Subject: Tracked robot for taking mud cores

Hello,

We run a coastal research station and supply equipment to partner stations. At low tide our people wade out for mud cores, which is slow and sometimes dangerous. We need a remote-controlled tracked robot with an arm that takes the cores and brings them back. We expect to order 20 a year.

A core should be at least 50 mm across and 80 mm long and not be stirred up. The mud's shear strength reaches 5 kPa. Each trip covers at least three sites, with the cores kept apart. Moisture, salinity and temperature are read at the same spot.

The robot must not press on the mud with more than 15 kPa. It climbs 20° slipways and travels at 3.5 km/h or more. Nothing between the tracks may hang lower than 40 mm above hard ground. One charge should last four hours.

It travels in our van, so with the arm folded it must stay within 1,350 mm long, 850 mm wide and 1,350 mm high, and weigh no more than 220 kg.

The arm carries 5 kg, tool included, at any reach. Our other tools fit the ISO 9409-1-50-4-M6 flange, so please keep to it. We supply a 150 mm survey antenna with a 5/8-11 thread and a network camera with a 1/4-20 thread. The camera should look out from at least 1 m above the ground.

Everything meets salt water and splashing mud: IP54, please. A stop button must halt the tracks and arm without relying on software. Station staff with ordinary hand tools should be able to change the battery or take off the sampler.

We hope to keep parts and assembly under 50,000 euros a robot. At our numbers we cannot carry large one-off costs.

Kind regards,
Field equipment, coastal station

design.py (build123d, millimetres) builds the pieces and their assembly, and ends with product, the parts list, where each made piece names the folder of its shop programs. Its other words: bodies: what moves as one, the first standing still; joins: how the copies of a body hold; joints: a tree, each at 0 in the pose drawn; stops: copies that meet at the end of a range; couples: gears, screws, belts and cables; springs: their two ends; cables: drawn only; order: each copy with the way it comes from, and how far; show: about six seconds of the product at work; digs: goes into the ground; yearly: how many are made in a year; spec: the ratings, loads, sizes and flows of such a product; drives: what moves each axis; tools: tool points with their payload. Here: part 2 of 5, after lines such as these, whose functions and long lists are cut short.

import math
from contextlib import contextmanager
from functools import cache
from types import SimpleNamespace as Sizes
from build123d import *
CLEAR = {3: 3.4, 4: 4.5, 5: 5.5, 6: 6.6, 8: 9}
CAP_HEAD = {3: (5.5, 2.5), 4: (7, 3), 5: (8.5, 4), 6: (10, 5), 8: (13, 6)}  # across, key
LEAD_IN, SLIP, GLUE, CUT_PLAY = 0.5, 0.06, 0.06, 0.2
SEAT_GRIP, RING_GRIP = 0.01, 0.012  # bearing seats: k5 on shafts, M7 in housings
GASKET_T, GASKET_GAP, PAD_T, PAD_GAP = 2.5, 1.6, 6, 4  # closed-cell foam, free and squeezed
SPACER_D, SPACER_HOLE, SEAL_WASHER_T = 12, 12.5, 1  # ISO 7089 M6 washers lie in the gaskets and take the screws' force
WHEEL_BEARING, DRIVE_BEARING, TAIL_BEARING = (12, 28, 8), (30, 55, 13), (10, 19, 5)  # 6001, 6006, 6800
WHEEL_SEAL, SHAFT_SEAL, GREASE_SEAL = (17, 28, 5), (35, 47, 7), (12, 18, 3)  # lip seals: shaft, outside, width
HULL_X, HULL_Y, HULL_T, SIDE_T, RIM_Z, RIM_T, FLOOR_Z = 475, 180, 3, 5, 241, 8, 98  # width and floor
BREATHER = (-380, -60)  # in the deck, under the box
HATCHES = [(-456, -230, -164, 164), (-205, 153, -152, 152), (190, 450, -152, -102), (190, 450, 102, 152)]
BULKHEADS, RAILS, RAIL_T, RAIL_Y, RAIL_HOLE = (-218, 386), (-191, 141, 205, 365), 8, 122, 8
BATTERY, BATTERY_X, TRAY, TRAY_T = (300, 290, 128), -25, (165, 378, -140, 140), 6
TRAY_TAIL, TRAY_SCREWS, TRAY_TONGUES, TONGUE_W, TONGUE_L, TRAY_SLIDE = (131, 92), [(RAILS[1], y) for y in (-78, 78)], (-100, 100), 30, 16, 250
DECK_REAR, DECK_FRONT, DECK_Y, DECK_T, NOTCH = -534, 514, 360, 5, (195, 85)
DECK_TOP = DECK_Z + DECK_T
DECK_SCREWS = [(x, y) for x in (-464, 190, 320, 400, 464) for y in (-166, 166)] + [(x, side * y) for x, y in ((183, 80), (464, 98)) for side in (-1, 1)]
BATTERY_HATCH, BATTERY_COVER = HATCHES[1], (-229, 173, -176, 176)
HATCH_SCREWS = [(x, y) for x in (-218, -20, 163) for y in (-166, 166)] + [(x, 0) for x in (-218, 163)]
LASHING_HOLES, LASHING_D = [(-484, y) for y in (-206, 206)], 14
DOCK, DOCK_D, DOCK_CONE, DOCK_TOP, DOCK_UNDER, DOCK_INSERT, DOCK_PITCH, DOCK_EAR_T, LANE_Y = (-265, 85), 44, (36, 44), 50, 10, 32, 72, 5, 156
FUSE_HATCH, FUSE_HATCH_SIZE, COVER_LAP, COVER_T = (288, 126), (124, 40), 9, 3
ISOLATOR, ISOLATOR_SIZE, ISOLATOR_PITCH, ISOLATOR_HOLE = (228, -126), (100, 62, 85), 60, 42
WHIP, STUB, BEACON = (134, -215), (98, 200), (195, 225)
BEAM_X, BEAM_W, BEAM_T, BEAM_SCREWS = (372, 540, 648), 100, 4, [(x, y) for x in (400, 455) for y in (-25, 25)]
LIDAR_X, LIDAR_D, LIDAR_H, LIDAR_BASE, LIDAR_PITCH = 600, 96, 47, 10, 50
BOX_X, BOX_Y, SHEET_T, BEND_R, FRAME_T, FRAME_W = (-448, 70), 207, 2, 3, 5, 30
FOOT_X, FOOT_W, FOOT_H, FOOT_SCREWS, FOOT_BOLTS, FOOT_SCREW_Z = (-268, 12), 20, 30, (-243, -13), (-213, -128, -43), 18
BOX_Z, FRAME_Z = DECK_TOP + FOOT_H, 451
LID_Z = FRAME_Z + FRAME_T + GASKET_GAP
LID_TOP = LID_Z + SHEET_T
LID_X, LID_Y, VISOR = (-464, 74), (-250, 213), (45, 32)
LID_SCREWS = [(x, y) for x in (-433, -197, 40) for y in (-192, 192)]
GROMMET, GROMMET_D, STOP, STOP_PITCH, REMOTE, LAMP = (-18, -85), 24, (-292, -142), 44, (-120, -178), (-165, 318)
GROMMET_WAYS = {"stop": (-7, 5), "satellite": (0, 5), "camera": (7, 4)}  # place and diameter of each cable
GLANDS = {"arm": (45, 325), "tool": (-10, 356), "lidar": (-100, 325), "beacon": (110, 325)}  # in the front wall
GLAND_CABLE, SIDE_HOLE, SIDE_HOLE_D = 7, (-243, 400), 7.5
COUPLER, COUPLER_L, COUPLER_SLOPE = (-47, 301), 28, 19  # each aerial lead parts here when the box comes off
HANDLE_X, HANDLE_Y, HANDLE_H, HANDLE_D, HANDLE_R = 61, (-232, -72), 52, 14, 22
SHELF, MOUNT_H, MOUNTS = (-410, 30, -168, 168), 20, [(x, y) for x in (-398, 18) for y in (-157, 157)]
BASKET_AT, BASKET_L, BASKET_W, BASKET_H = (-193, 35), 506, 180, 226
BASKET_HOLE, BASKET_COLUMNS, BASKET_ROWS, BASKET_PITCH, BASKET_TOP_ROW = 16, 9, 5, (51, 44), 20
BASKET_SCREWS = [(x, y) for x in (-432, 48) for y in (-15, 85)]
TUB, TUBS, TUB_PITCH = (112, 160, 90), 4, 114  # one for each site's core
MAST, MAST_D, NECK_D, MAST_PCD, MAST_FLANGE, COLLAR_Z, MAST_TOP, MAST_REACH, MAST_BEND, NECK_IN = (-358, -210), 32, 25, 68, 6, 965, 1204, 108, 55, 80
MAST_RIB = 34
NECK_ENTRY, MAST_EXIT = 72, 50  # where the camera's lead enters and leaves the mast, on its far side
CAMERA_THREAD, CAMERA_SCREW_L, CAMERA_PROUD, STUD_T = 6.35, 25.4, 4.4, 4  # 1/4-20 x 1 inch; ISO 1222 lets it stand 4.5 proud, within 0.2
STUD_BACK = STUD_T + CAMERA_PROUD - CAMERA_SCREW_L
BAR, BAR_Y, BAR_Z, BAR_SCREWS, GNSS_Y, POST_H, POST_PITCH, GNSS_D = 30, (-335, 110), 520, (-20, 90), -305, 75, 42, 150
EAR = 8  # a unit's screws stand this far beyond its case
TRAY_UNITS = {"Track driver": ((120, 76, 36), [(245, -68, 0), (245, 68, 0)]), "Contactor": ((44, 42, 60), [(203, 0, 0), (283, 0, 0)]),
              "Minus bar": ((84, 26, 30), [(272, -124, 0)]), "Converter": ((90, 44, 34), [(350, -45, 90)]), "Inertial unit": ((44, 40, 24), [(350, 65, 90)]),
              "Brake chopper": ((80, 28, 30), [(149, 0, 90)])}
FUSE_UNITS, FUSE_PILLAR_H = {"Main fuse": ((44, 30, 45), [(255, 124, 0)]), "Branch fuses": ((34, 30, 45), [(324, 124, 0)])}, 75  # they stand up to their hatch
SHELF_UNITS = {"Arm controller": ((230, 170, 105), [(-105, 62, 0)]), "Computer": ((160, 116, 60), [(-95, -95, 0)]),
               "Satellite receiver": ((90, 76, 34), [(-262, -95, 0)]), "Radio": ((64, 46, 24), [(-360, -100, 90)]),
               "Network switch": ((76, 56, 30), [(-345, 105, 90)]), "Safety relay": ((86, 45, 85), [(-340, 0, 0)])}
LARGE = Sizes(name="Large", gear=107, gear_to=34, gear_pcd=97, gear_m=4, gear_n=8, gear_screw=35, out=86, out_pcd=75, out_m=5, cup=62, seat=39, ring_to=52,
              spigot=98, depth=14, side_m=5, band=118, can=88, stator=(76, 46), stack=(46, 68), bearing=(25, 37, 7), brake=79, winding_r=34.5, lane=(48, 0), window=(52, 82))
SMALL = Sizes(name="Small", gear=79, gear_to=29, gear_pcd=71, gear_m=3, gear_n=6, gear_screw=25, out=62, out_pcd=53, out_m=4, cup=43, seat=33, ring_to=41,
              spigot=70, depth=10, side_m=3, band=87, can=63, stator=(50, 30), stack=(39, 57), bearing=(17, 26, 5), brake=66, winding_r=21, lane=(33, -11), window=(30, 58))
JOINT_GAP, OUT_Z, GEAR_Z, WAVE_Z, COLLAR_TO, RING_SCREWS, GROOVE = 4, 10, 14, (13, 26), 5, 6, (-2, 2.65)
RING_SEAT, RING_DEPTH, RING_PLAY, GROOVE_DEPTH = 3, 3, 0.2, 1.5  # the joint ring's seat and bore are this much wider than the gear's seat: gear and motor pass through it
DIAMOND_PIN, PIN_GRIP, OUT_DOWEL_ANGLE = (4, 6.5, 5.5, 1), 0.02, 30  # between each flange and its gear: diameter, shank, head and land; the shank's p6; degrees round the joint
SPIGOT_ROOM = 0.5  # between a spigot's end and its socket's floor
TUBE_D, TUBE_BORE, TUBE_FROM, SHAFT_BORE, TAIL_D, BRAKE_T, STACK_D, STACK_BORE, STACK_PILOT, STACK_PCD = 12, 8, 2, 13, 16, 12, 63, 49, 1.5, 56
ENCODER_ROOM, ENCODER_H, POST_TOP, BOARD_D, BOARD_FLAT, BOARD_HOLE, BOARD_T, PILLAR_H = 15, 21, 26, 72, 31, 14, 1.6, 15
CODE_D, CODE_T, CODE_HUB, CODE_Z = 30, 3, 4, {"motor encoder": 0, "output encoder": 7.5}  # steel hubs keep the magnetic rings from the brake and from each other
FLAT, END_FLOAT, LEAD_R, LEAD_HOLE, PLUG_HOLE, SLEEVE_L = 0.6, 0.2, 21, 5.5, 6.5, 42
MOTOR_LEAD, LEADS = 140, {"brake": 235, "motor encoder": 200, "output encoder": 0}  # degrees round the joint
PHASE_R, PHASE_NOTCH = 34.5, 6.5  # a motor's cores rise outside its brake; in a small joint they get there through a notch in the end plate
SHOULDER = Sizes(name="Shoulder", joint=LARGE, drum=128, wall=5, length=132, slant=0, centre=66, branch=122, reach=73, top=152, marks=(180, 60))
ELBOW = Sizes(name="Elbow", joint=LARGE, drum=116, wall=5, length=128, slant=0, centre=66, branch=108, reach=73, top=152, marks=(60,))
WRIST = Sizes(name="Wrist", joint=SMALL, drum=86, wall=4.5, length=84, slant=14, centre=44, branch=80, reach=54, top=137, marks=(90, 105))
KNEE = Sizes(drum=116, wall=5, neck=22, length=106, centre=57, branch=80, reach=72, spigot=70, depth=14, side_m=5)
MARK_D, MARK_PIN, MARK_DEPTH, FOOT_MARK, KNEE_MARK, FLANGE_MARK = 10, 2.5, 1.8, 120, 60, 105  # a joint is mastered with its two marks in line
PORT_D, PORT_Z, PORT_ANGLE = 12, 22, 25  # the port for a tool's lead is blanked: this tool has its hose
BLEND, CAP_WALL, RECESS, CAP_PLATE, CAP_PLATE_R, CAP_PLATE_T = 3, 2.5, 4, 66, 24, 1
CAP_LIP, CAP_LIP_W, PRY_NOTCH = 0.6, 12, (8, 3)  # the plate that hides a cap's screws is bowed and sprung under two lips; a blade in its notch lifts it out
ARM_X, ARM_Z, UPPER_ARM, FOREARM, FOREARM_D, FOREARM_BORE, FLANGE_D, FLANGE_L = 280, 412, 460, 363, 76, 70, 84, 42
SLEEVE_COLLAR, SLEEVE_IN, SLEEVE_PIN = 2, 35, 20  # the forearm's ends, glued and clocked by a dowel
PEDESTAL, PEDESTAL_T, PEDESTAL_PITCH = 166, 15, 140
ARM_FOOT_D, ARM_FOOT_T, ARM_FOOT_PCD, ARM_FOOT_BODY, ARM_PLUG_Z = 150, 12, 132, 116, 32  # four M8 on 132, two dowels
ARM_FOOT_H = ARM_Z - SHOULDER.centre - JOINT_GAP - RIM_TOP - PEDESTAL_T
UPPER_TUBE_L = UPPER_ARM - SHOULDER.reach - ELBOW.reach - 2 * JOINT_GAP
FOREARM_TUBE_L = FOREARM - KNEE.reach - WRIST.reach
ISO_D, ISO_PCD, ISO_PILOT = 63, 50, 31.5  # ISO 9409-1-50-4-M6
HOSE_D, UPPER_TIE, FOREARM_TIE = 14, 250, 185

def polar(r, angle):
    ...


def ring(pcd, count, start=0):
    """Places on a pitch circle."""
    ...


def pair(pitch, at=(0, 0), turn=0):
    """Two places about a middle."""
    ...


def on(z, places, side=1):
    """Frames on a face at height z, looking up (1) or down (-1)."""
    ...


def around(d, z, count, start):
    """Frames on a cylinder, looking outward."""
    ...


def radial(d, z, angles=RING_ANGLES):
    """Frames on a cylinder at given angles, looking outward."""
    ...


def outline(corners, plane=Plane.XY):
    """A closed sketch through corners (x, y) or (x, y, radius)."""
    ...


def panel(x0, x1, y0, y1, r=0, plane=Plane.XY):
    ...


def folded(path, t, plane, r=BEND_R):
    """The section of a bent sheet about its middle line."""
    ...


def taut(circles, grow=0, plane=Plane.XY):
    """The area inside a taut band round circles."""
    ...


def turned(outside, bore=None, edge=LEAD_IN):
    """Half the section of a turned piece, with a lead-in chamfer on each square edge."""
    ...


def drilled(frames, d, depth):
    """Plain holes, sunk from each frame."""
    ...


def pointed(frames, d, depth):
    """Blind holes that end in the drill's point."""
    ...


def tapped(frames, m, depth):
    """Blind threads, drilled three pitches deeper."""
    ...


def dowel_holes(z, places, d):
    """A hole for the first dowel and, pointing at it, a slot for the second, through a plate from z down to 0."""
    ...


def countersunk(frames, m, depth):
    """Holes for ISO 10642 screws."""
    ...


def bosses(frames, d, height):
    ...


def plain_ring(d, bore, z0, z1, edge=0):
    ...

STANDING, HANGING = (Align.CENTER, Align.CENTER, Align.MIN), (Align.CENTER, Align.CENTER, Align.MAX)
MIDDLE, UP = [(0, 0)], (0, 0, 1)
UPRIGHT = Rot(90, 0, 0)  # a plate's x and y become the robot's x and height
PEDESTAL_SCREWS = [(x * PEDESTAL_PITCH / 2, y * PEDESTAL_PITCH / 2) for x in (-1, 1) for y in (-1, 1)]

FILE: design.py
def make_floor_rail():
    with BuildPart() as rail:
        extrude(panel(-RAIL_HOLE - 20, 20 - RAIL_HOLE, -140, 140, 3), RAIL_T, dir=UP)
        drilled(on(RAIL_T, pair(2 * RAIL_Y, turn=90) + [(0, y) for _, y in TRAY_SCREWS]), 6, RAIL_T)
    return rail.part


def make_battery_stop():
    with BuildPart() as stop:
        extrude(panel(-60, 60, 0, 30), SIDE_T, dir=UP)
    return stop.part


def make_battery_pad():
    with BuildPart() as pad:
        extrude(panel(-130, 130, -14, 14, 3), PAD_T, dir=UP)
    return pad.part


def make_battery():
    length, width, height = BATTERY
    with BuildPart() as pack:
        Box(length, width, height, align=STANDING)
        fillet(pack.edges().filter_by(Axis.Y).group_by(Axis.Z)[-1], 5)
        bosses([Pos(length / 2, y, 100) * Rot(0, 90, 0) for y in (-30, 30)], 16, 8)  # poles
        for x, _ in pair(length - 100):  # a handle across a well
            extrude(panel(x - 36, x + 36, -52, 52, 8, Plane.XY.offset(height - 24)), 24, dir=UP, mode=Mode.SUBTRACT)
            extrude(panel(x - 9, x + 9, -64, 64, 4, Plane.XY.offset(height)), 10, dir=UP)
    return pack.part


def make_battery_strap():
    x, z, foot = BATTERY[0] / 2 + 1.5, BATTERY[2] + PAD_GAP + SHEET_T / 2, (RAILS[1] - RAILS[0]) / 2
    with BuildPart() as strap:
        extrude(folded([(-foot - 9, 1), (-x, 1), (-x, z), (x, z), (x, 1), (foot + 9, 1)], SHEET_T, Plane.XZ), 14, both=True)
        drilled(on(SHEET_T, pair(2 * foot)), CLEAR[6], SHEET_T)
    return strap.part


def unit_screws(units):
    return [p for (size, copies) in units.values() for x, y, turn in copies for p in pair(size[0] + 2 * EAR, (x, y), turn)]


def make_drive_tray():
    with BuildPart() as tray:
        extrude(panel(*TRAY, 5), TRAY_T, dir=UP)
        extrude(panel(TRAY_TAIL[0], TRAY[0] + 10, -TRAY_TAIL[1], TRAY_TAIL[1], 5), TRAY_T, dir=UP)
        for y in TRAY_TONGUES:
            extrude(panel(TRAY[1] - 10, TRAY[1] + TONGUE_L, y - TONGUE_W / 2, y + TONGUE_W / 2, 6), TRAY_T, dir=UP)
        drilled(on(TRAY_T, TRAY_SCREWS), CLEAR[6], TRAY_T)
        drilled(on(TRAY_T, unit_screws(TRAY_UNITS | FUSE_UNITS)), 4, TRAY_T)
    return tray.part


def make_unit(name):
    length, width, height = (TRAY_UNITS | FUSE_UNITS | SHELF_UNITS)[name][0]
    with BuildPart() as unit:
        extrude(panel(-length / 2, length / 2, -width / 2, width / 2, 4), height - 6, dir=UP)
        Box(length + 2 * EAR + 12, width / 2, 3, align=STANDING)
        Box(length - 8, 14, height, align=STANDING)
        drilled(on(3, pair(length + 2 * EAR)), CLEAR[4], 3)
    return unit.part


def make_deck_gasket():
    x, y = NOTCH
    with BuildPart() as gasket:
        extrude(outline([(-HULL_X, -HULL_Y), (HULL_X, -HULL_Y), (HULL_X, -y), (x, -y), (x, y), (HULL_X, y), (HULL_X, HULL_Y), (-HULL_X, HULL_Y)]), GASKET_T, dir=UP)
        for hatch in HATCHES:
            extrude(panel(*hatch, 6), GASKET_T, dir=UP, mode=Mode.SUBTRACT)
        drilled(on(GASKET_T, DECK_SCREWS + HATCH_SCREWS), SPACER_HOLE, GASKET_T)
    return gasket.part


DECK_BOLTS = [(x, side * (BOX_Y - FOOT_W / 2)) for side in (-1, 1) for x in FOOT_BOLTS] + [WHIP, STUB, BEACON]  # countersunk: the tracks run under them
ISOLATOR_SCREWS, DOCK_EARS, DOCK_SCREWS = pair(ISOLATOR_PITCH, ISOLATOR), pair(DOCK_PITCH, turn=90), pair(DOCK_PITCH, DOCK, 90)
COVER_SCREWS = pair(FUSE_HATCH_SIZE[0] + 2 * SPACER_D, FUSE_HATCH)


def fuse_hatch(lap=0):
    """The opening over the fuses, or with a lap its cover"""
    (x, y), dx, dy = FUSE_HATCH, FUSE_HATCH_SIZE[0] / 2 + 2.5 * lap, FUSE_HATCH_SIZE[1] / 2 + lap
    return panel(x - dx, x + dx, y - dy, y + dy, 6)


def make_fuse_cover():
    with BuildPart() as cover:
        extrude(fuse_hatch(COVER_LAP), COVER_T, dir=UP)
        drilled(on(COVER_T, COVER_SCREWS), CLEAR[5], COVER_T)
    return cover.part


def make_cover_gasket():
    with BuildPart() as gasket:
        extrude(fuse_hatch(COVER_LAP), GASKET_T, dir=UP)
        extrude(fuse_hatch(), GASKET_T, dir=UP, mode=Mode.SUBTRACT)
        drilled(on(GASKET_T, COVER_SCREWS), SPACER_HOLE, GASKET_T)
    return gasket.part


def make_battery_cover():
    with BuildPart() as cover:
        extrude(panel(*BATTERY_COVER, 8), DECK_T, dir=UP)
        drilled(on(DECK_T, HATCH_SCREWS), CLEAR[6], DECK_T)
    return cover.part


def make_hatch_gasket():
    with BuildPart() as gasket:
        extrude(panel(*BATTERY_COVER, 8), GASKET_T, dir=UP)
        extrude(panel(*BATTERY_HATCH, 6), GASKET_T, dir=UP, mode=Mode.SUBTRACT)
        drilled(on(GASKET_T, HATCH_SCREWS), SPACER_HOLE, GASKET_T)
    return gasket.part


def make_deck():
    x, y = NOTCH
    with BuildPart() as deck:
        extrude(outline([(DECK_REAR, -DECK_Y, 4), (DECK_FRONT, -DECK_Y, 4), (DECK_FRONT, -y, 4), (x, -y, 3), (x, y, 3), (DECK_FRONT, y, 4), (DECK_FRONT, DECK_Y, 4), (DECK_REAR, DECK_Y, 4)]), DECK_T, dir=UP)
        drilled(on(DECK_T, DECK_SCREWS + HATCH_SCREWS + ISOLATOR_SCREWS), CLEAR[6], DECK_T)
        countersunk(on(0, DECK_BOLTS, -1), 5, DECK_T + 1)
        drilled(on(DECK_T, LASHING_HOLES), LASHING_D, DECK_T)
        drilled(on(DECK_T, [BREATHER]), 8, DECK_T)
        drilled(on(DECK_T, [DOCK]), DOCK_D, DECK_T)
        drilled(on(DECK_T, [ISOLATOR]), ISOLATOR_HOLE, DECK_T)
        extrude(panel(*BATTERY_HATCH, 6), DECK_T, dir=UP, mode=Mode.SUBTRACT)
        extrude(fuse_hatch(), DECK_T, dir=UP, mode=Mode.SUBTRACT)
        drilled(on(DECK_T, COVER_SCREWS + DOCK_SCREWS), 5, DECK_T)
    return deck.part


def make_breather():
    with BuildPart() as vent:
        with BuildSketch():
            RegularPolygon(7, 6, major_radius=False)
        extrude(amount=3)
        revolve(turned((-7, 8, 3, 13, 8)), Axis.Z)
    return vent.part


def dock_ears(z):
    with BuildSketch(Plane.XY.offset(z)) as ears:
        SlotCenterToCenter(DOCK_PITCH, 16, rotation=90)
    return ears.sketch


def make_deck_socket():
    """The contacts are not drawn"""
    d, (cone, top) = DOCK_D - 0.3, DOCK_CONE
    with BuildPart() as shell:
        revolve(turned((-DOCK_UNDER, d, 0, DOCK_D + 12, FOOT_H - PAD_GAP, d, cone, (d, DOCK_INSERT + 3), top)), Axis.Z)
        extrude(dock_ears(0), DOCK_EAR_T)
        drilled(on(top, MIDDLE), DOCK_INSERT, top - cone)
        drilled(on(DOCK_EAR_T, DOCK_EARS), CLEAR[5], DOCK_EAR_T)
    return shell.part


def make_box_plug():
    floor, (cone, top) = FOOT_H + SHEET_T, DOCK_CONE
    with BuildPart() as hood:
        revolve(turned((floor, DOCK_D + 8, DOCK_TOP)), Axis.Z)
        extrude(dock_ears(floor), DOCK_EAR_T)
        drilled(on(floor, MIDDLE, -1), DOCK_D + 0.5, top + 1 - floor)
        bosses(on(cone, MIDDLE), DOCK_INSERT - 0.4, top + 1 - cone)
        drilled(on(floor, DOCK_EARS, -1), 5, DOCK_EAR_T)
    return hood.part


def make_duct_gasket():
    return plain_ring(DOCK_D + 12, DOCK_D, 0, PAD_T)


def make_isolator():
    length, width, height = ISOLATOR_SIZE
    with BuildPart() as case:
        extrude(panel(-length / 2, length / 2, -width / 2, width / 2, 8), height, dir=UP)
        fillet(case.edges().group_by(Axis.Z)[-1], 4)
        bosses([Pos(18, -width / 2, 45) * UPRIGHT], 30, 8)  # capped charging socket
        drilled(on(0, pair(ISOLATOR_PITCH), -1), 6, 14)
    return case.part


def make_isolator_knob():
    with BuildPart() as knob:
        revolve(turned((0, 38, 6, (38, 32), 10)), Axis.Z)
        extrude(panel(-17, 17, -5, 5, 4), 24, dir=UP)
    return knob.part


def deck_fitting(profile, m=5):
    """A round bought fitting that one screw holds from behind."""
    with BuildPart() as fitting:
        revolve(outline([(0, 0), *profile, (0, profile[-1][1])], Plane.XZ), Axis.Z)
        drilled(on(0, MIDDLE, -1), m, 16)
    return fitting.part


def make_radio_antenna():
    body, well = deck_fitting([(25, 0), (25, 14, 4), (20, 50, 10), (14.5, 60, 6), (14, 164, 7)]), radial(50, 24, [-80])[0]
    with BuildPart() as antenna:
        add(body)
        drilled([well], 8, 5)
        bosses([well * Pos(0, 0, -5)], 6, 2)  # the head of the screw that locks the rod in its base
    return antenna.part


def make_mobile_antenna():
    return deck_fitting([(20, 0), (20, 24, 3), (13, 32), (13, 44), (18, 50), (18, 108), (11, 120), (9, 196, 5)])


def make_beacon():
    return deck_fitting([(35, 0), (35, 18), (32, 20), (30, 88, 22)])


def make_rear_lamp():
    return deck_fitting([(29, 0), (29, 30), (27, 32), (25, 58, 6)], 6)


def make_lidar_beam():
    x0, x1, x2 = BEAM_X
    y, high, low = (BEAM_W - BEAM_T) / 2, 30, 23
    with BuildPart() as beam:
        extrude(folded([(-y, high), (-y, BEAM_T / 2), (y, BEAM_T / 2), (y, high)], BEAM_T, Plane.YZ.offset(x0), 5), x1 - x0, dir=(1, 0, 0))
        extrude(outline([(x0 + 40, high), (x1, low), (x1, high)], Plane.XZ), BEAM_W, both=True, mode=Mode.SUBTRACT)
        extrude(outline([(x1, 11 - y), (x2, 11 - y, 10), (x2, y - 11, 10), (x1, y - 11)]), BEAM_T, dir=UP)
        drilled(on(BEAM_T, BEAM_SCREWS + pair(LIDAR_PITCH, (LIDAR_X, 0))), CLEAR[6], BEAM_T)
    return beam.part


def make_lidar():
    with BuildPart() as lidar:
        revolve(turned((0, LIDAR_D, LIDAR_BASE, LIDAR_D - 6, LIDAR_H - 6)), Axis.Z)
        bosses(around(LIDAR_D - 6, 9, 1, 180), 14, 12)
        drilled(on(0, pair(LIDAR_PITCH), -1), 6, 10)
    return lidar.part


def make_lidar_window():
    with BuildPart() as window:
        add(plain_ring(LIDAR_D - 2, LIDAR_D - 6, LIDAR_BASE, LIDAR_H - 6))
        drilled(around(LIDAR_D, 9, 1, 180), 14.2, 6)
    return window.part


def make_lidar_top():
    with BuildPart() as top:
        revolve(outline([(0, 0), (LIDAR_D / 2, 0), (LIDAR_D / 2, 6, 3), (0, 8)], Plane.XZ), Axis.Z)
        drilled(on(8, MIDDLE), 12, 2)
        bosses(on(6, MIDDLE), 8, 2)  # the head of its centre screw
    return top.part


# ======== Equipment box and what stands on it

def front_wall(y, z):
    return Pos(BOX_X[1], y, z) * Rot(0, 90, 0)


LAMP_AT = Pos(BOX_X[0], *LAMP) * Rot(0, -90, 0)


def make_box_tub():
    x0, x1, z = BOX_X[0] + SHEET_T / 2, BOX_X[1] - SHEET_T / 2, BOX_Z + SHEET_T / 2
    with BuildPart() as tub:
        extrude(folded([(x0, FRAME_Z), (x0, z), (x1, z), (x1, FRAME_Z)], SHEET_T, Plane.XZ), BOX_Y, both=True)
        drilled(on(BOX_Z + SHEET_T, MOUNTS + DOCK_SCREWS), CLEAR[5], SHEET_T)
        drilled(on(BOX_Z + SHEET_T, [DOCK]), DOCK_D + 0.5, SHEET_T)
        drilled([LAMP_AT, LAMP_AT * Pos(16, 0)], CLEAR[6], SHEET_T)
        for name, place in GLANDS.items():
            drilled([front_wall(*place)], 25.4 if name == "tool" else 16.4, SHEET_T)
    return tub.part


def make_box_side():
    x0, x1, z, tab = BOX_X[0] - 4, BOX_X[1] + 4, BOX_Z - 4, DECK_TOP + 1
    with BuildPart() as side:
        extrude(outline([(x0, FRAME_Z), (x0, z, 12), (FOOT_X[0], z, 2), (FOOT_X[0], tab, 4), (FOOT_X[1], tab, 4), (FOOT_X[1], z, 2), (x1, z, 12), (x1, FRAME_Z)]), SHEET_T, dir=UP)
        drilled(on(SHEET_T, [(x, DECK_TOP + FOOT_SCREW_Z) for x in FOOT_SCREWS]), CLEAR[6], SHEET_T)
        drilled(on(SHEET_T, [SIDE_HOLE]), SIDE_HOLE_D, SHEET_T)
    return side.part


def make_box_foot():
    middle = sum(FOOT_X) / 2
    with BuildPart() as foot:
        Box(FOOT_X[1] - FOOT_X[0], FOOT_W, FOOT_H, align=STANDING)
        tapped(on(0, [(x - middle, 0) for x in FOOT_BOLTS], -1), 5, 14)
        drilled([Pos(x - middle, -FOOT_W / 2, FOOT_SCREW_Z) * UPRIGHT for x in FOOT_SCREWS], 6, FOOT_W)
    return foot.part


MAST_SCREWS = [(MAST[0] + x, MAST[1] + y) for x, y in ring(MAST_PCD, 4, 45)]


def box_frame(t, hole):
    """The rim of the box, with a lug under the mast"""
    y = BOX_Y + SHEET_T
    with BuildPart() as frame:
        extrude(panel(BOX_X[0] - 4, BOX_X[1] + 4, -y, y), t, dir=UP)
        extrude(panel(BOX_X[0] + FRAME_W, BOX_X[1] - FRAME_W, FRAME_W - y, y - FRAME_W, 6), t, dir=UP, mode=Mode.SUBTRACT)
        extrude(panel(MAST[0] - 36, MAST[0] + 36, MAST[1] - MAST_PCD / 2, MAST_RIB - BOX_Y, 5), t, dir=UP)
        drilled(on(t, LID_SCREWS + BASKET_SCREWS + MAST_SCREWS), hole, t)
    return frame.part


def make_box_frame():
    return box_frame(FRAME_T, 5)


def make_lid_gasket():
    return box_frame(GASKET_T, SPACER_HOLE)


def make_mast_rib():
    """Carries the mast's moment from the rim down the box's side"""
    with BuildPart() as rib:
        extrude(panel(-BOX_Y, MAST_RIB - BOX_Y, BOX_Z + SHEET_T, FRAME_Z), FRAME_T, dir=UP)
    return rib.part


def make_box_lid():
    z = LID_Z + SHEET_T / 2
    with BuildPart() as lid:
        extrude(folded([(LID_Y[0] - VISOR[0], z - VISOR[1]), (LID_Y[0], z), (LID_Y[1], z)], SHEET_T, Plane.YZ.offset(LID_X[0])), LID_X[1] - LID_X[0], dir=(1, 0, 0))
        drilled(on(LID_TOP, LID_SCREWS + BASKET_SCREWS + MAST_SCREWS + pair(STOP_PITCH, STOP)), CLEAR[5], SHEET_T)
        drilled(on(LID_TOP, [GROMMET]), GROMMET_D, SHEET_T)
    return lid.part


def make_lid_handle():
    span = HANDLE_Y[1] - HANDLE_Y[0]
    with BuildPart() as handle:
        with BuildLine(Plane.YZ):
            FilletPolyline((0, 0), (0, HANDLE_H), (span, HANDLE_H), (span, 0), radius=HANDLE_R)
        with BuildSketch():
            Circle(HANDLE_D / 2)
        sweep()
    return handle.part


def make_grommet():
    with BuildPart() as grommet:
        revolve(turned((-4, GROMMET_D, 0, 36, 3, (36, 28), 6), edge=0), Axis.Z)
        for y, d in GROMMET_WAYS.values():
            drilled(on(6, [(0, y)]), d, 10)
    return grommet.part


def make_side_grommet():
    with BuildPart() as grommet:
        revolve(turned((-4, SIDE_HOLE_D, 0, 13, 2), (-4, 4, 2), 0), Axis.Z)
    return grommet.part


COUPLERS = [Pos(COUPLER[0], side * (BOX_Y + 8), COUPLER[1]) * Rot(0, 90 + COUPLER_SLOPE, 0) for side in (-1, 1)]


def make_aerial_coupler():
    end = COUPLER_L / 2
    with BuildPart() as coupler:
        revolve(turned((-end, (6, 9), 5 - end, 9, end - 5, (9, 6), end), (-end, 4, end), 0), Axis.Z)
    return coupler.part


MOUNT_ENDS = on(0, MIDDLE, -1) + on(MOUNT_H, MIDDLE)


def make_rubber_mount():
    with BuildPart() as mount:
        bosses(on(0, MIDDLE), 20, MOUNT_H)
        drilled(MOUNT_ENDS, 5, 7)
    return mount.part


def make_equipment_shelf():
    with BuildPart() as shelf:
        extrude(panel(*SHELF, 6), TRAY_T, dir=UP)
        drilled(on(TRAY_T, MOUNTS), CLEAR[5], TRAY_T)
        drilled(on(TRAY_T, [DOCK]), DOCK_D + 14, TRAY_T)
        drilled(on(TRAY_T, unit_screws(SHELF_UNITS)), 4, TRAY_T)
    return shelf.part


def make_stop_base():
    with BuildPart() as base:
        extrude(panel(-35, 35, -35, 35, 7), 26, dir=UP)
        bosses([Pos(35, 0, 12) * Rot(0, 90, 0)], 16, 16)
        drilled(on(0, pair(STOP_PITCH), -1), 5, 9)
    return base.part


def make_stop_cover():
    with BuildPart() as cover:
        extrude(panel(-35, 35, -35, 35, 7), 26, dir=UP)
        fillet(cover.edges().group_by(Axis.Z)[-1], 3)
    return cover.part


def make_stop_button():
    with BuildPart() as button:
        revolve(outline([(0, 0), (11, 0), (11, 10), (20, 12), (20, 20, 4), (0, 23)], Plane.XZ), Axis.Z)
    return button.part


def make_hand_controller():
    sections = [panel(-x, x, -y, y, 18, Plane.XY.offset(z)) for x, y, z in ((70, 46, 0), (90, 56, 30), (84, 52, 46))]
    with BuildPart() as remote:
        loft(sections, ruled=True)
        extrude(panel(-48, 48, -40, 22, 4, Plane.XY.offset(44)), 3, dir=UP, mode=Mode.SUBTRACT)  # screen
        extrude(panel(-74, 74, 30, 48, 6, Plane.XY.offset(46)), 10, dir=UP)  # switch row
        bosses(on(46, pair(132, (0, -8))), 26, 4)
        bosses(on(46, pair(132, (0, -8))), 8, 22)  # sticks
        bosses(on(56, pair(84, (0, 39))), 7, 14)
        bosses([Pos(40, 39, 66) * Rot(0, 62, 0)], 5, 52)  # aerial
        extrude(panel(-9, 9, -60, -48, 2, Plane.XY.offset(18)), 11, dir=UP)  # eye for a neck strap
        drilled([Pos(9, -57, 22.5) * Rot(0, 90, 0)], 3, 18)
    return remote.part


def make_basket_wall():
    """One long wall and one end; two of them close the basket."""
    x, y = (BASKET_L - SHEET_T) / 2, (BASKET_W - SHEET_T) / 2
    rows = [BASKET_H - BASKET_TOP_ROW - k * BASKET_PITCH[1] for k in range(BASKET_ROWS)]
    end = lambda across, z: Pos(-BASKET_L / 2, across, z) * Rot(0, -90, 0)
    with BuildPart() as wall:
        extrude(folded([(-x, y - SHEET_T / 2), (-x, -y), (BASKET_L / 2, -y)], SHEET_T, Plane.XY), BASKET_H, dir=UP)
        drilled([Pos((k - BASKET_COLUMNS // 2) * BASKET_PITCH[0], -BASKET_W / 2, z) * UPRIGHT for k in range(BASKET_COLUMNS) for z in rows], BASKET_HOLE, SHEET_T)
        drilled([end(side * BASKET_PITCH[0] / 2, z) for side in (-1, 1) for z in rows], BASKET_HOLE, SHEET_T)
        drilled([end(across - BASKET_AT[1], BAR_Z - LID_TOP) for across in BAR_SCREWS], CLEAR[6], SHEET_T)
    return wall.part


def make_basket_floor():
    x, y = BASKET_L / 2 - SHEET_T, BASKET_W / 2 - SHEET_T
    with BuildPart() as floor:
        extrude(panel(-x, x, -y, y, 10), SHEET_T, dir=UP)  # the round corners drain it
        drilled(on(SHEET_T, [(u - BASKET_AT[0], v - BASKET_AT[1]) for u, v in BASKET_SCREWS]), CLEAR[5], SHEET_T)
    return floor.part


def make_sample_tub():
    x, y, height = TUB[0] / 2, TUB[1] / 2, TUB[2]
    level = lambda inset, z: panel(inset - x, x - inset, inset - y, y - inset, 14 - inset, Plane.XY.offset(z))
    outside, inside = [level(3, 0), level(0, height)], [level(4.2, 1.2), level(1.2, height)]
    with BuildPart() as tub:
        loft(outside)
        loft(inside, mode=Mode.SUBTRACT)
    return tub.part


def make_mast_foot():
    with BuildPart() as foot:
        revolve(turned((0, MAST_PCD + 14, MAST_FLANGE, (54, 44), 14, 44, 36), (0, 12, MAST_FLANGE, MAST_D + 0.2, 36)), Axis.Z)
        drilled(on(MAST_FLANGE, ring(MAST_PCD, 4, 45)), CLEAR[5], MAST_FLANGE)
        drilled(around(44, 25, 1, 90), 6, 8)
    return foot.part


def make_mast_tube():
    with BuildPart() as tube:
        add(plain_ring(MAST_D, MAST_D - 6, 0, COLLAR_Z - LID_TOP - MAST_FLANGE))
        drilled(around(MAST_D, MAST_EXIT, 1, 90), SIDE_HOLE_D, 5)
    return tube.part


def make_mast_collar():
    with BuildPart() as collar:
        revolve(turned((-16, 42, 16), (-16, MAST_D + 0.2, 0, NECK_D + 0.2, 16), 1), Axis.Z)
        drilled(around(42, -8, 1, 90) + around(42, 8, 1, 90), 6, 10)
    return collar.part


NECK_H, NECK_WALL = MAST_TOP - COLLAR_Z + NECK_IN, 2
NECK_HOLE, MAST_SOCKET = Pos(NECK_ENTRY, NECK_D / 2, NECK_H) * Rot(-90, 0, 0), Pos(0, 20, 16) * Rot(-90, 0, 0)


def make_mast_neck():
    with BuildPart() as neck:
        with BuildLine(Plane.XZ):
            FilletPolyline((0, 0), (0, NECK_H), (MAST_REACH, NECK_H), radius=MAST_BEND)
        with BuildSketch():
            Circle(NECK_D / 2)
            Circle(NECK_D / 2 - NECK_WALL, mode=Mode.SUBTRACT)
        sweep()
        drilled([Pos(MAST_REACH - 8, NECK_D / 2, NECK_H) * Rot(-90, 0, 0)], CLEAR[4], 4)
        drilled([NECK_HOLE], SIDE_HOLE_D, 4)
    return neck.part


def make_camera_stud():
    bore = NECK_D - 2 * NECK_WALL - 0.3
    with BuildPart() as stud:
        revolve(turned((STUD_BACK, bore, 0, NECK_D, STUD_T), (STUD_BACK, CLEAR[6], STUD_T)), Axis.Z)
        drilled(around(bore, -8, 1, 90), 4, bore / 2)
    return stud.part


def make_camera_screw():
    d = CAMERA_THREAD
    with BuildPart() as screw:
        revolve(turned((-CAMERA_SCREW_L, d, 0, 1.5 * d, d)), Axis.Z)
        with BuildSketch(Plane.XY.offset(d)):
            RegularPolygon(0.375 * d, 6, major_radius=False)
        extrude(amount=-d / 2, mode=Mode.SUBTRACT)
    return screw.part


def make_mast_camera():
    with BuildPart() as camera:
        extrude(panel(-11, 28, -20, 20, 5), 46, dir=UP)
        chamfer(camera.edges().group_by(Axis.Z)[-1], 3)
        bosses(on(46, [(14, 0)]), 20, 13)  # lens
        bosses([Pos(28, 0, 28) * Rot(0, 90, 0)], 13, 13)  # breather
        extrude(panel(-18, -10, -9, 9, 2, Plane.XY.offset(3)), 8, dir=UP)  # latch of its case
        drilled(on(0, MIDDLE, -1), CAMERA_THREAD, 6.5)
        drilled([MAST_SOCKET], 8, 7)
    return camera.part


BAR_SLOT = [(15, -4), (12.5, -4), (12.5, -8), (9.5, -8), (5.5, -4), (5.5, 4), (9.5, 8), (12.5, 8), (12.5, 4), (15, 4), (15, 14), (14, 15)]  # 30 x 30 profile, slot 8
BAR_SECTION = [(x * c - y * s, x * s + y * c) for c, s in ((1, 0), (0, 1), (-1, 0), (0, -1)) for x, y in BAR_SLOT]
BAR_HOLLOWS = [ring(6.8, 8, 22.5)] + [[(x + u, y + v) for u, v in ring(5, 4, 45)] for x, y in ring(32.5, 4, 45)]  # its core and four corner chambers


def make_antenna_bar():
    with BuildPart() as bar:
        extrude(outline(BAR_SECTION), BAR_Y[1] - BAR_Y[0], dir=UP)
        for hollow in BAR_HOLLOWS:
            extrude(outline(hollow), BAR_Y[1] - BAR_Y[0], dir=UP, mode=Mode.SUBTRACT)
    return bar.part


def make_slot_nut():
    with BuildPart() as nut:
        extrude(outline([(-7.5, -2.5), (-7.5, -5), (-4, -8.5), (4, -8.5), (7.5, -5), (7.5, -2.5)], Plane.XZ), 10, both=True)
        drilled(on(0, MIDDLE), 6, 10)
    return nut.part


def make_antenna_post():
    with BuildPart() as post:
        revolve(turned((0, 58, 7, (58, 56), 8, (28, 20), 16, 20, POST_H, 12.8, POST_H + 4, 15.875, POST_H + 15, (15.875, 13.9), POST_H + 16), edge=0), Axis.Z)  # 5/8-11 survey stud
        drilled(on(8, pair(POST_PITCH, turn=90)), CLEAR[6], 8)
    return post.part


def make_satellite_antenna():
    r = GNSS_D / 2
    with BuildPart() as antenna:
        revolve(outline([(0, 0), (18, 0), (24, 10), (r, 15, 2), (r, 22, 3), (42, 38, 90), (0, 38)], Plane.XZ), Axis.Z)
        revolve(panel(r - 0.8, r + 1, 17.5, 18.5, plane=Plane.XZ), Axis.Z, mode=Mode.SUBTRACT)  # the seam between base and dome
        bosses(on(-6, [(-50, 0)]), 14, 22)  # TNC socket
        drilled(on(0, MIDDLE, -1), 15.875, 20)
    return antenna.part


# ======== Arm: housings, links and caps

def mouth(h):
    """The frame on the end of a housing's branch, looking outward."""
    return Pos(h.reach, 0, h.centre) * Rot(0, 90, 0)


def cap_seat(h):
    return Pos(0, 0, h.length) * Rot(0, -h.slant, 0)


def socket(frame, d, j, deeper=SPIGOT_ROOM):
    """The bore that takes a joint's spigot, and its ring of screw holes"""
    drilled([frame], j.spigot, j.depth + deeper)
    with Locations(frame):
        Cone(j.spigot / 2, j.spigot / 2 + LEAD_IN, LEAD_IN, align=HANGING, mode=Mode.SUBTRACT)
    countersunk([frame * f for f in radial(d, -j.depth / 2)], j.side_m, (d - j.spigot) / 2 + 1)


def marks(h):
    """The seats of the zero marks on a housing's drum and branch."""
    return radial(h.drum, MARK_D / 2, h.marks[:1]) + [mouth(h) * f for f in radial(h.branch, -MARK_D / 2, h.marks[1:])]


FOOT_MARKS, KNEE_MARKS = radial(ARM_FOOT_BODY, ARM_FOOT_H - MARK_D / 2, [FOOT_MARK]), radial(KNEE.drum, MARK_D / 2, [KNEE_MARK])

FLANGE_MARKS, TOOL_PORT = radial(FLANGE_D, MARK_D / 2, [FLANGE_MARK]), radial(FLANGE_D, PORT_Z, [PORT_ANGLE])[0]


def make_zero_mark():
    with BuildPart() as mark:
        revolve(turned((0.2 - MARK_DEPTH, MARK_PIN + 0.1, 0, MARK_D, 0.4, (MARK_D, MARK_D - 3), 1), edge=0), Axis.Z)
    return mark.part


def make_port_plug():
    with BuildPart() as plug:
        revolve(turned((-8, 8, 0, PORT_D, 8)), Axis.Z)
    return plug.part


def housing_end(h):
    return h.length + h.drum / 2 * math.tan(math.radians(h.slant))


def housing_skin(h, stock=0):
    """Drum and branch, blended; with stock, as cast."""
    with BuildPart() as skin:
        bosses([Pos(0, 0, -stock) * Rot(0, 0, 180)], h.drum, housing_end(h) + 2 * stock)
        bosses([Pos(0, 0, h.centre) * Rot(0, 90, 0)], h.branch, h.reach + stock)
        fillet([e for e in skin.edges() if e.geom_type not in (GeomType.LINE, GeomType.CIRCLE)], BLEND)
    return skin.part


def socket_backing(h):
    """A flat in the shoulder's wide motor room, which keeps a full wall behind the socket's floor"""
    j, r = h.joint, h.drum / 2 - h.wall
    flat = h.reach - j.depth - SPIGOT_ROOM - h.wall
    half = math.sqrt(r ** 2 - flat ** 2) + 1
    with BuildPart() as backing:
        extrude(panel(flat, r + 1, -half, half, plane=Plane.XY.offset(j.ring_to)), h.centre + j.spigot / 2 + h.wall - j.ring_to, dir=UP)
    return backing.part


def housing(h):
    j, room, wide = h.joint, h.drum - 2 * h.wall, h.joint.gear + RING_SEAT
    with BuildPart() as shell:
        add(housing_skin(h))
        if h.slant:
            split(bisect_by=Plane(cap_seat(h)), keep=Keep.BOTTOM)
        # The joint ring's seat, the gear's seat, the ring that the gear is screwed to, and the motor room
        revolve(turned((0, (wide + 1, wide), LEAD_IN, wide, RING_DEPTH, (j.gear + 1, j.gear), RING_DEPTH + LEAD_IN, j.gear, j.seat,
                        j.can + 1, j.ring_to, (j.can + 1, room), j.ring_to + 3, room, h.top), edge=0), Axis.Z, mode=Mode.SUBTRACT)
        if h is SHOULDER:
            add(socket_backing(h))
        drilled([Pos(h.reach, 0, j.window[1]) * Rot(0, 90, 0)], j.window[0], h.reach)  # cable way
        drilled(on(j.seat, ring(j.gear_pcd, j.gear_n, 180 / j.gear_n), -1), j.gear_m, j.ring_to + 3 - j.seat)
        socket(mouth(h), h.branch, j)
        pointed(marks(h), MARK_PIN, MARK_DEPTH)
    return shell.part


def make_shoulder_housing():
    return housing(SHOULDER)


def make_elbow_housing():
    return housing(ELBOW)


def make_wrist_housing():
    return housing(WRIST)


def knee_skin(stock=0):
    """The dome and its branch, blended; with stock, as cast."""
    k, r = KNEE, KNEE.drum / 2
    with BuildPart() as skin:
        revolve(outline([(0, -stock), (-r, -stock), (-r, k.neck, 80), (10 - r, k.length, 28), (0, k.length + 1.5)], Plane.XZ), Axis.Z)
        bosses([Pos(0, 0, k.centre) * Rot(0, 90, 0)], k.branch, k.reach + stock)
        fillet([e for e in skin.edges() if e.geom_type not in (GeomType.LINE, GeomType.CIRCLE)], BLEND)
    return skin.part


def knee_room(past=0):
    """The cored inside."""
    k, r, throat = KNEE, KNEE.drum / 2 - KNEE.wall, LARGE.spigot / 2 - 2
    with BuildPart() as room:
        revolve(outline([(0, -past), (-throat, -past), (-throat, LARGE.depth + 2), (0.5 - r, k.neck + 4), (9.5 - r, k.length - k.wall, 23), (0, k.length + 1.5 - k.wall)], Plane.XZ), Axis.Z)
        bosses([Pos(0, 0, k.centre) * Rot(0, 90, 0)], k.spigot - 4, k.reach + past)
    return room.part


def make_elbow_knee():
    k = KNEE
    with BuildPart() as knee:
        add(knee_skin())
        add(knee_room(), mode=Mode.SUBTRACT)
        socket(Rot(180, 0, 0), k.drum, LARGE)
        socket(mouth(k), k.branch, k)
        pointed(KNEE_MARKS, MARK_PIN, MARK_DEPTH)
    return knee.part


UPPER_WALL, UPPER_NECK = 4.5, 80


def upper_tube_room(past=0):
    """The cored inside of the upper arm's tube."""
    end = JOINT_GAP + LARGE.depth + 0.5 + past
    wide, narrow = SHOULDER.branch - 2 * UPPER_WALL - 1, ELBOW.branch - 2 * UPPER_WALL + 1
    return (-end, UPPER_NECK, 3, (UPPER_NECK, wide), 20, (wide, narrow), UPPER_TUBE_L - 20, (narrow, UPPER_NECK), UPPER_TUBE_L - 3, UPPER_NECK, UPPER_TUBE_L + end)


def make_upper_arm_tube():
    d, end, row = LARGE.spigot - SLIP, JOINT_GAP + LARGE.depth + 0.5, JOINT_GAP + LARGE.depth / 2
    with BuildPart() as tube:
        revolve(turned((-end, (d - 1, d), LEAD_IN - end, d, 0, (SHOULDER.branch, ELBOW.branch), UPPER_TUBE_L, d, UPPER_TUBE_L + end - LEAD_IN, (d, d - 1), UPPER_TUBE_L + end), upper_tube_room(), 0), Axis.Z)
        drilled(radial(d, -row) + radial(d, UPPER_TUBE_L + row), LARGE.side_m, 11)
    return tube.part


def make_shoulder_tube_seal():
    return plain_ring(SHOULDER.branch + 1, LARGE.spigot, 0, PAD_T)


def make_elbow_tube_seal():
    return plain_ring(ELBOW.branch + 1, LARGE.spigot, 0, PAD_T)


def make_forearm_tube():
    with BuildPart() as tube:
        add(plain_ring(FOREARM_D, FOREARM_BORE, SLEEVE_COLLAR, FOREARM_TUBE_L - SLEEVE_COLLAR))
        for z in (SLEEVE_PIN, FOREARM_TUBE_L - SLEEVE_PIN):
            drilled(radial(FOREARM_D, z, [180]), 4, 10)
    return tube.part


def forearm_sleeve(j):
    """A spigot with a thick wall for the screws, bonded into the tube with epoxy"""
    d, end = j.spigot - SLIP, SLEEVE_COLLAR + SLEEVE_IN
    with BuildPart() as sleeve:
        revolve(turned((-j.depth, d, 0, FOREARM_D, SLEEVE_COLLAR, FOREARM_BORE - 0.3, end), (-j.depth, j.spigot - 16, 0, (j.spigot - 16, FOREARM_BORE - 6), 5, FOREARM_BORE - 6, end)), Axis.Z)
        drilled(radial(d, -j.depth / 2), j.side_m, 10)
        drilled(radial(FOREARM_D, SLEEVE_PIN, [180]), 4, 10)
    return sleeve.part


def make_knee_sleeve():
    return forearm_sleeve(KNEE)


def make_wrist_sleeve():
    return forearm_sleeve(SMALL)


def squarish(size, fullness, z):
    """A section between a circle (fullness 2) and a rounded square."""
    with BuildSketch(Plane.XY.offset(z)) as sketch:
        with BuildLine():
            Spline(*[polar(size / 2 / sum(abs(v) ** fullness for v in polar(1, a)) ** (1 / fullness), a) for a in range(0, 360, 15)], periodic=True)
        make_face()
    return sketch.sketch


def pillar_top(j):
    return j.brake + BRAKE_T + POST_TOP + BOARD_T + PILLAR_H


PILLARS, LEAD_WAYS = ring(STACK_PCD, 3, 60), [polar(LEAD_R, a) for a in LEADS.values()]


def cap_posts(h, roof):
    """Three hollow posts that stand on the board's pillars."""
    foot = pillar_top(h.joint)
    bosses(on(foot, PILLARS), 10, roof - foot)
    drilled(on(h.top, PILLARS), 6.5, h.top - foot - 3)
    drilled(on(h.top, PILLARS), CLEAR[3], h.top - foot)


def cap_plate_outline(play=0, z=0):
    half = CAP_PLATE / 2 + play
    return panel(-half, half, -half, half, CAP_PLATE_R + play, Plane.XY.offset(z))


def large_cap(h):
    d, z, roof, floor, edge = h.drum, h.length + GASKET_GAP, h.top - RECESS - CAP_WALL, h.top - RECESS + CAP_PLATE_T, CAP_PLATE / 2
    outside = [squarish(d * k, n, z + (h.top - z) * up) for k, n, up in ((1, 2, 0), (0.97, 2.2, 0.4), (0.91, 2.55, 0.8), (0.84, 2.8, 1))]
    inside = [squarish(d - 2 * h.wall, 2, z), squarish(0.87 * d, 2.4, roof)]
    recess = [squarish(0.6 * d, 3.2, floor), squarish(0.66 * d, 3.2, h.top)]
    lip = [(edge - CAP_LIP, floor - 1), (edge + 3, floor - 1), (edge + 3, floor + 1.3), (edge + 0.3, floor + 1.3), (edge - CAP_LIP, floor + 0.8)]
    with BuildPart() as cap:
        loft(outside)
        loft(inside, mode=Mode.SUBTRACT)
        loft(recess, mode=Mode.SUBTRACT)
        for side in (-1, 1):
            extrude(outline([(side * y, height) for y, height in lip], Plane.YZ), CAP_LIP_W / 2, both=True)
        extrude(cap_plate_outline(CUT_PLAY, floor), -CAP_PLATE_T, dir=UP, mode=Mode.SUBTRACT)
        cap_posts(h, roof + 1)
    return cap.part


def make_shoulder_cap():
    return large_cap(SHOULDER)


def make_elbow_cap():
    return large_cap(ELBOW)


def make_wrist_cap():
    h, r, low = WRIST, WRIST.drum / 2, WRIST.length - 20
    with BuildPart() as cap:
        revolve(outline([(r - h.wall, low), (r, low), (r, 108, 120), (r - 3, h.top, 6), (24, h.top), (21, h.top - 2), (0, h.top - 2),
                         (0, h.top - 2 - CAP_WALL), (r - 6, h.top - 2 - CAP_WALL, 3), (r - h.wall, 118)], Plane.XZ), Axis.Z)
        split(bisect_by=Plane(cap_seat(h)).offset(GASKET_GAP), keep=Keep.TOP)
        cap_posts(h, h.top - 3)
    return cap.part


def make_cap_plate():
    with BuildPart() as plate:
        extrude(cap_plate_outline(), CAP_PLATE_T, dir=UP)
        with BuildSketch():
            with Locations((CAP_PLATE / 2, 0)):
                SlotOverall(*PRY_NOTCH, rotation=90)
        extrude(amount=CAP_PLATE_T, mode=Mode.SUBTRACT)
    return plate.part


def cap_gasket(h):
    long = 1 / math.cos(math.radians(h.slant))
    with BuildPart() as gasket:
        with BuildSketch():
            for d, mode in ((h.drum, Mode.ADD), (h.drum - 2 * h.wall, Mode.SUBTRACT)):
                SlotOverall(round(d * long, 1), d, mode=mode) if h.slant else Circle(d / 2, mode=mode)
        extrude(amount=GASKET_T)
    return gasket.part


def make_shoulder_gasket():
    return cap_gasket(SHOULDER)


def make_elbow_gasket():
    return cap_gasket(ELBOW)


def make_wrist_gasket():
    return cap_gasket(WRIST)


def make_pedestal():
    half = PEDESTAL / 2
    with BuildPart() as pedestal:
        extrude(panel(-half, half, -half, half, 10), PEDESTAL_T, dir=UP)
        drilled(on(PEDESTAL_T, PEDESTAL_SCREWS), CLEAR[8], PEDESTAL_T)
        drilled(on(PEDESTAL_T, ring(ARM_FOOT_PCD, 4, 45)), 8, PEDESTAL_T)
        drilled(on(PEDESTAL_T, FOOT_DOWELS), 6, PEDESTAL_T)
    return pedestal.part


FOOT_DOWELS = pair(ARM_FOOT_PCD, turn=-90)
ARM_PLUG = around(ARM_FOOT_BODY - 4, ARM_PLUG_Z, 1, 180)[0]


def make_arm_foot():
    with BuildPart() as foot:
        revolve(turned((0, ARM_FOOT_D, ARM_FOOT_T, ARM_FOOT_BODY, ARM_FOOT_H), (0, LARGE.spigot, ARM_FOOT_H)), Axis.Z)
        drilled(on(ARM_FOOT_T, ring(ARM_FOOT_PCD, 4, 45)), CLEAR[8], ARM_FOOT_T)
        dowel_holes(ARM_FOOT_T, FOOT_DOWELS, 6)
        countersunk(radial(ARM_FOOT_BODY, ARM_FOOT_H - LARGE.depth / 2), LARGE.side_m, 11)
        pointed(FOOT_MARKS, MARK_PIN, MARK_DEPTH)
        drilled([ARM_PLUG * Pos(0, 0, 2)], 24, 2)
        drilled([ARM_PLUG], 16, 10)  # M16 x 1.5
    return foot.part


def make_tool_flange():
    j, d = SMALL, FLANGE_D
    with BuildPart() as flange:
        revolve(turned((0, d, 28, (d, ISO_D + 7), 36, ISO_D, FLANGE_L), (0, j.spigot, j.depth + 0.5, j.spigot - 6, FLANGE_L - 14, ISO_PILOT, FLANGE_L)), Axis.Z)
        countersunk(radial(d, j.depth / 2), j.side_m, 9)
        pointed(FLANGE_MARKS, MARK_PIN, MARK_DEPTH)
        drilled([TOOL_PORT], 8, 12)
        drilled(on(FLANGE_L, ring(ISO_PCD, 4, 45)), 6, 14)
        drilled(on(FLANGE_L, ring(ISO_PCD, 1)), 6, 14)
    return flange.part


def hose_tie(d):
    """A cable tie round a link and the hose beside it."""
    circles = [(0, 0, d / 2)] + [((d + HOSE_D) / 2 + 1, y, HOSE_D / 2 + 1) for y in (-3, 3)]
    with BuildPart() as tie:
        extrude(taut(circles, 1.4), 5, dir=UP)
        with Locations((-d / 2 - 3, 0)):
            Box(6, 8, 5, align=STANDING)
        extrude(taut(circles), 5, dir=UP, mode=Mode.SUBTRACT)
    return tie.part


UPPER_TIE_D = SHOULDER.branch + (ELBOW.branch - SHOULDER.branch) * (UPPER_TIE - SHOULDER.reach - JOINT_GAP) / UPPER_TUBE_L


# ======== Arm: the inside of a joint, in two sizes

def output_flange(j):
    collar, (groove, width) = j.gear, GROOVE
    front, pilot = -JOINT_GAP - j.depth, OUT_Z + 2
    with BuildPart() as flange:
        revolve(turned((front, j.spigot - SLIP, -JOINT_GAP, collar, RING_DEPTH - LEAD_IN, collar - 4, COLLAR_TO, j.out - 1, OUT_Z, j.cup + 2 - SLIP, pilot),
                       (front, j.cup - 2, 0, TUBE_BORE + 1, TUBE_FROM, TUBE_D + GLUE, pilot)), Axis.Z)
        revolve(panel(collar / 2 - GROOVE_DEPTH, collar / 2, groove, groove + width, plane=Plane.XZ), Axis.Z, mode=Mode.SUBTRACT)
        drilled(on(front, ring(j.out_pcd, RING_SCREWS), -1), CLEAR[j.out_m], OUT_Z - front)
        drilled(on(front, ring(j.out_pcd, RING_SCREWS), -1), CAP_HEAD[j.out_m][0] + 1.5, 2 - front)
        tapped(radial(j.spigot, -JOINT_GAP - j.depth / 2), j.side_m, j.depth - 1)
        pointed(on(OUT_Z, ring(j.out_pcd, 1, OUT_DOWEL_ANGLE)), 4, 7)  # dowel
    return flange.part


def make_diamond_pin():
    """Its head bears on two narrow lands, so it clocks a flange on its gear and leaves the centring to the pilot."""
    d, shank, head, land = DIAMOND_PIN
    relief = outline([(land / 2, -d / 2), (d, -d / 2), (d, d / 2), (land / 2, d / 2), (d / 2 - LEAD_IN, 0)])
    with BuildPart() as pin:
        revolve(turned((0, d + PIN_GRIP, shank, d, shank + head), edge=d / 10), Axis.Z)
        with BuildSketch(Plane.XY.offset(shank)):
            with PolarLocations(0, 2):
                add(relief)
        extrude(amount=head, dir=UP, mode=Mode.SUBTRACT)
    return pin.part


def joint_ring(j):
    with BuildPart() as band:
        revolve(turned((0.3 - JOINT_GAP, j.band, 0, j.gear + RING_SEAT - GLUE, RING_DEPTH - 0.2), (0.3 - JOINT_GAP, j.gear + RING_PLAY, RING_DEPTH - 0.2)), Axis.Z)
    return band.part


def make_flexspline(j):
    """The gear's fixed part: hat-shaped flexspline and the outer ring of the crossed roller bearing."""
    r, race, cup, mid = j.gear / 2 - 0.02, j.out / 2 + 0.1, j.cup / 2, (GEAR_Z + j.gear_to) / 2 - 1
    with BuildPart() as fixed:
        revolve(outline([(race, GEAR_Z), (r, GEAR_Z), (r, j.gear_to), (cup + 0.1, j.gear_to), (cup + 0.1, WAVE_Z[0]), (cup + 0.9, WAVE_Z[0]), (cup + 0.9, j.gear_to - 1),
                         (race, j.gear_to - 1), (race, mid + 2), (race + 2, mid), (race, mid - 2)], Plane.XZ), Axis.Z)
        drilled(on(j.gear_to, ring(j.gear_pcd, j.gear_n, 180 / j.gear_n)), CLEAR[j.gear_m], j.gear_to)
    return fixed.part


def make_circular_spline(j):
    """The gear's output: the rigid ring, which is the inner ring of the crossed roller bearing too."""
    r, bore, mid = j.out / 2, j.cup / 2 + 1, (GEAR_Z + j.gear_to) / 2 - 1
    with BuildPart() as output:
        revolve(outline([(bore, OUT_Z), (r, OUT_Z), (r, mid - 2), (r + 2, mid), (r, mid + 2), (r, j.gear_to - 2), (bore, j.gear_to - 2)], Plane.XZ), Axis.Z)
        drilled(on(OUT_Z, ring(j.out_pcd, RING_SCREWS), -1), j.out_m, 11)
        drilled(on(OUT_Z, ring(j.out_pcd, 1, OUT_DOWEL_ANGLE), -1), 4.03, 6)
    return output.part


def flatted_bore(d, z0, z1):
    """A bore with a flat, for the rotor shaft."""
    with BuildSketch(Plane.XY.offset(z0)) as sketch:
        Circle(d / 2)
        split(bisect_by=Plane.YZ.offset(d / 2 - FLAT), keep=Keep.BOTTOM)
    extrude(sketch.sketch, z1 - z0, dir=UP, mode=Mode.SUBTRACT)


def make_wave_generator(j):
    with BuildPart() as wave:
        revolve(turned((WAVE_Z[0], j.cup, WAVE_Z[1])), Axis.Z)
        flatted_bore(*shaft_ends(j)[0])
        drilled(on(WAVE_Z[0], MIDDLE, -1), *GREASE_SEAL[1:])
    return wave.part


def make_stator(j):
    return plain_ring(j.stator[0] - GLUE, j.stator[1], *j.stack, LEAD_IN)


def make_rotor(j):
    return plain_ring(j.stator[1] - 1, shaft_body(j) + GLUE, *j.stack, LEAD_IN)


def shaft_body(j):
    return round(j.bearing[0] * 1.16)


def shaft_collar(j):
    """The rotor's stop."""
    return shaft_body(j) + 2


def bearing_faces(j):
    """The shoulders of the rotor's two bearings."""
    return j.stack[0] - 3, j.stack[1] + 2


def can_end(j):
    return j.stack[1] + 4


def end_screws(j):
    """The end plate's screws; in a small joint they are those of the brake."""
    return ring(j.can - 6, 4, 45) if j is LARGE else ring(STACK_PCD, 3)


def motor_can(j):
    (_, seat, width), front = j.bearing, bearing_faces(j)[0]
    with BuildPart() as can:
        revolve(turned((j.gear_to, j.gear - SLIP, j.seat, j.can, can_end(j)), (j.gear_to, seat - 3, front - width, seat - RING_GRIP, front, j.stator[0] - 4, j.stack[0], j.stator[0], can_end(j))), Axis.Z)
        drilled(on(j.seat, ring(j.gear_pcd, j.gear_n, 180 / j.gear_n)), CLEAR[j.gear_m], j.seat - j.gear_to)
        tapped(on(can_end(j), end_screws(j)), 3, 10)
    return can.part


def end_plate(j):
    (_, seat, width), front = j.bearing, bearing_faces(j)[1]
    with BuildPart() as plate:
        revolve(turned((front, j.stator[0] - SLIP, can_end(j), j.can, j.brake), (front, seat - RING_GRIP, front + width + END_FLOAT, seat - 3, j.brake)), Axis.Z)
        drilled(on(j.brake, end_screws(j)), CLEAR[3], j.brake - front)
        if j is LARGE:
            drilled(on(j.brake, [polar(j.winding_r, MOTOR_LEAD)]), LEAD_HOLE, j.brake - front)
            drilled(on(j.brake, ring(STACK_PCD, 3)), 3, j.brake - front)
        else:
            with BuildSketch(Plane.XY.offset(front)):
                SlotCenterPoint(polar(PHASE_R, MOTOR_LEAD), polar(j.winding_r, MOTOR_LEAD), PHASE_NOTCH)
            extrude(amount=j.brake - front, mode=Mode.SUBTRACT)
    return plate.part


def shaft_ends(j):
    """Bore, start and end of what each flatted end of the rotor shaft carries."""
    return (j.bearing[0] - 1, WAVE_Z[0] + GREASE_SEAL[2], WAVE_Z[1]), (TAIL_D, j.brake + 1.5, j.brake + BRAKE_T + CODE_HUB + CODE_T - 1)


def rotor_shaft(j):
    d, (front, rear), (nose, tail) = j.bearing[0] + SEAT_GRIP, bearing_faces(j), shaft_ends(j)
    with BuildPart() as shaft:
        body = (front, shaft_body(j), front + 1, shaft_collar(j), j.stack[0], shaft_body(j), rear)
        revolve(turned((nose[1], nose[0] - GLUE, nose[2], d, *body, d, tail[1], tail[0] - GLUE, tail[2]), (nose[1], SHAFT_BORE, tail[2]), 0.3), Axis.Z)
        for bore, z0, z1 in (nose, tail):
            extrude(panel((bore - GLUE) / 2 - FLAT, bore, -8, 8, plane=Plane.XY.offset(z0)), z1 - z0, dir=UP, mode=Mode.SUBTRACT)
    return shaft.part


def centre_tube(j, d=TUBE_D):
    """It brings the output's angle back to the encoder, whose ring stops on its shoulder."""
    stack = j.brake + BRAKE_T
    end = stack + ENCODER_ROOM + TAIL_BEARING[2]
    with BuildPart() as tube:
        revolve(turned((TUBE_FROM, (TUBE_D - 1, d), TUBE_FROM + 0.5 + (d - TUBE_D) / 2, d, stack + CODE_Z["output encoder"] - 1 - (d - TUBE_D) / 0.8, (d, TUBE_D - 0.8),
                        stack + CODE_Z["output encoder"], TAIL_BEARING[0], end), (TUBE_FROM, TUBE_BORE, end), 0.3), Axis.Z)
    return tube.part


def make_large_flange():
    return output_flange(LARGE)


def make_small_flange():
    return output_flange(SMALL)


def make_large_joint_ring():
    return joint_ring(LARGE)


def make_small_joint_ring():
    return joint_ring(SMALL)


def make_large_motor_can():
    return motor_can(LARGE)


def make_small_motor_can():
    return motor_can(SMALL)


def make_large_end_plate():
    return end_plate(LARGE)


def make_small_end_plate():
    return end_plate(SMALL)


def make_large_rotor_shaft():
    return rotor_shaft(LARGE)


def make_small_rotor_shaft():
    return rotor_shaft(SMALL)


def make_large_centre_tube():
    return centre_tube(LARGE)


def make_small_centre_tube():
    return centre_tube(SMALL)


def make_brake(j):
    """Its pilots enter the end plate and the encoder housing."""
    with BuildPart() as brake:
        revolve(turned((-STACK_PILOT, j.bearing[1] - 3 - SLIP, 0, STACK_D, BRAKE_T - STACK_PILOT, STACK_BORE - SLIP, BRAKE_T), (-STACK_PILOT, j.bearing[0] + 2, 1.5, 35, 4.5, 23, BRAKE_T), 0.3), Axis.Z)
        drilled(on(BRAKE_T, ring(STACK_PCD, 3)), CLEAR[3], BRAKE_T)
    return brake.part


def make_brake_disc():
    with BuildPart() as disc:
        revolve(turned((1.7, 34, 4.3, 22, BRAKE_T - END_FLOAT), edge=0.3), Axis.Z)
        flatted_bore(TAIL_D, 0, BRAKE_T)
    return disc.part


MOTOR_GRUB, OUTPUT_GRUB = (radial(2 * (r + 4), CODE_HUB / 2, [0])[0] for r in ((TAIL_D - GLUE) / 2 - FLAT, TAIL_BEARING[0] / 2))  # the tops of the rings' set screws


def make_motor_encoder_ring():
    top = CODE_HUB + CODE_T
    with BuildPart() as code:
        revolve(turned((0, 22, CODE_HUB, CODE_D, top), (0, TAIL_D, top - 1, SHAFT_BORE, top), 0.3), Axis.Z)
        drilled([MOTOR_GRUB], 3, 5)
    return code.part


def make_output_encoder_ring():
    top = CODE_HUB + CODE_T
    with BuildPart() as code:
        revolve(turned((0, 18, CODE_HUB, CODE_D, top), (0, TAIL_BEARING[0] + 0.02, top), 0), Axis.Z)
        drilled([OUTPUT_GRUB], 3, 5)
    return code.part


def make_encoder_housing():
    seat, bore = ENCODER_ROOM + TAIL_BEARING[2], TAIL_BEARING[1] - RING_GRIP
    with BuildPart() as cup:
        revolve(turned((-STACK_PILOT, STACK_D, ENCODER_H), (-STACK_PILOT, STACK_BORE, ENCODER_ROOM, (bore + 1, bore), ENCODER_ROOM + LEAD_IN, bore, seat, 16, ENCODER_H), 0), Axis.Z)
        bosses(on(ENCODER_H, PILLARS), 6, POST_TOP - ENCODER_H)
        tapped(on(POST_TOP, PILLARS), 3, 6)
        drilled(on(ENCODER_H, ring(STACK_PCD, 3)), CLEAR[3], ENCODER_H + STACK_PILOT)
        drilled(on(ENCODER_H, LEAD_WAYS), PLUG_HOLE, ENCODER_H)
    return cup.part
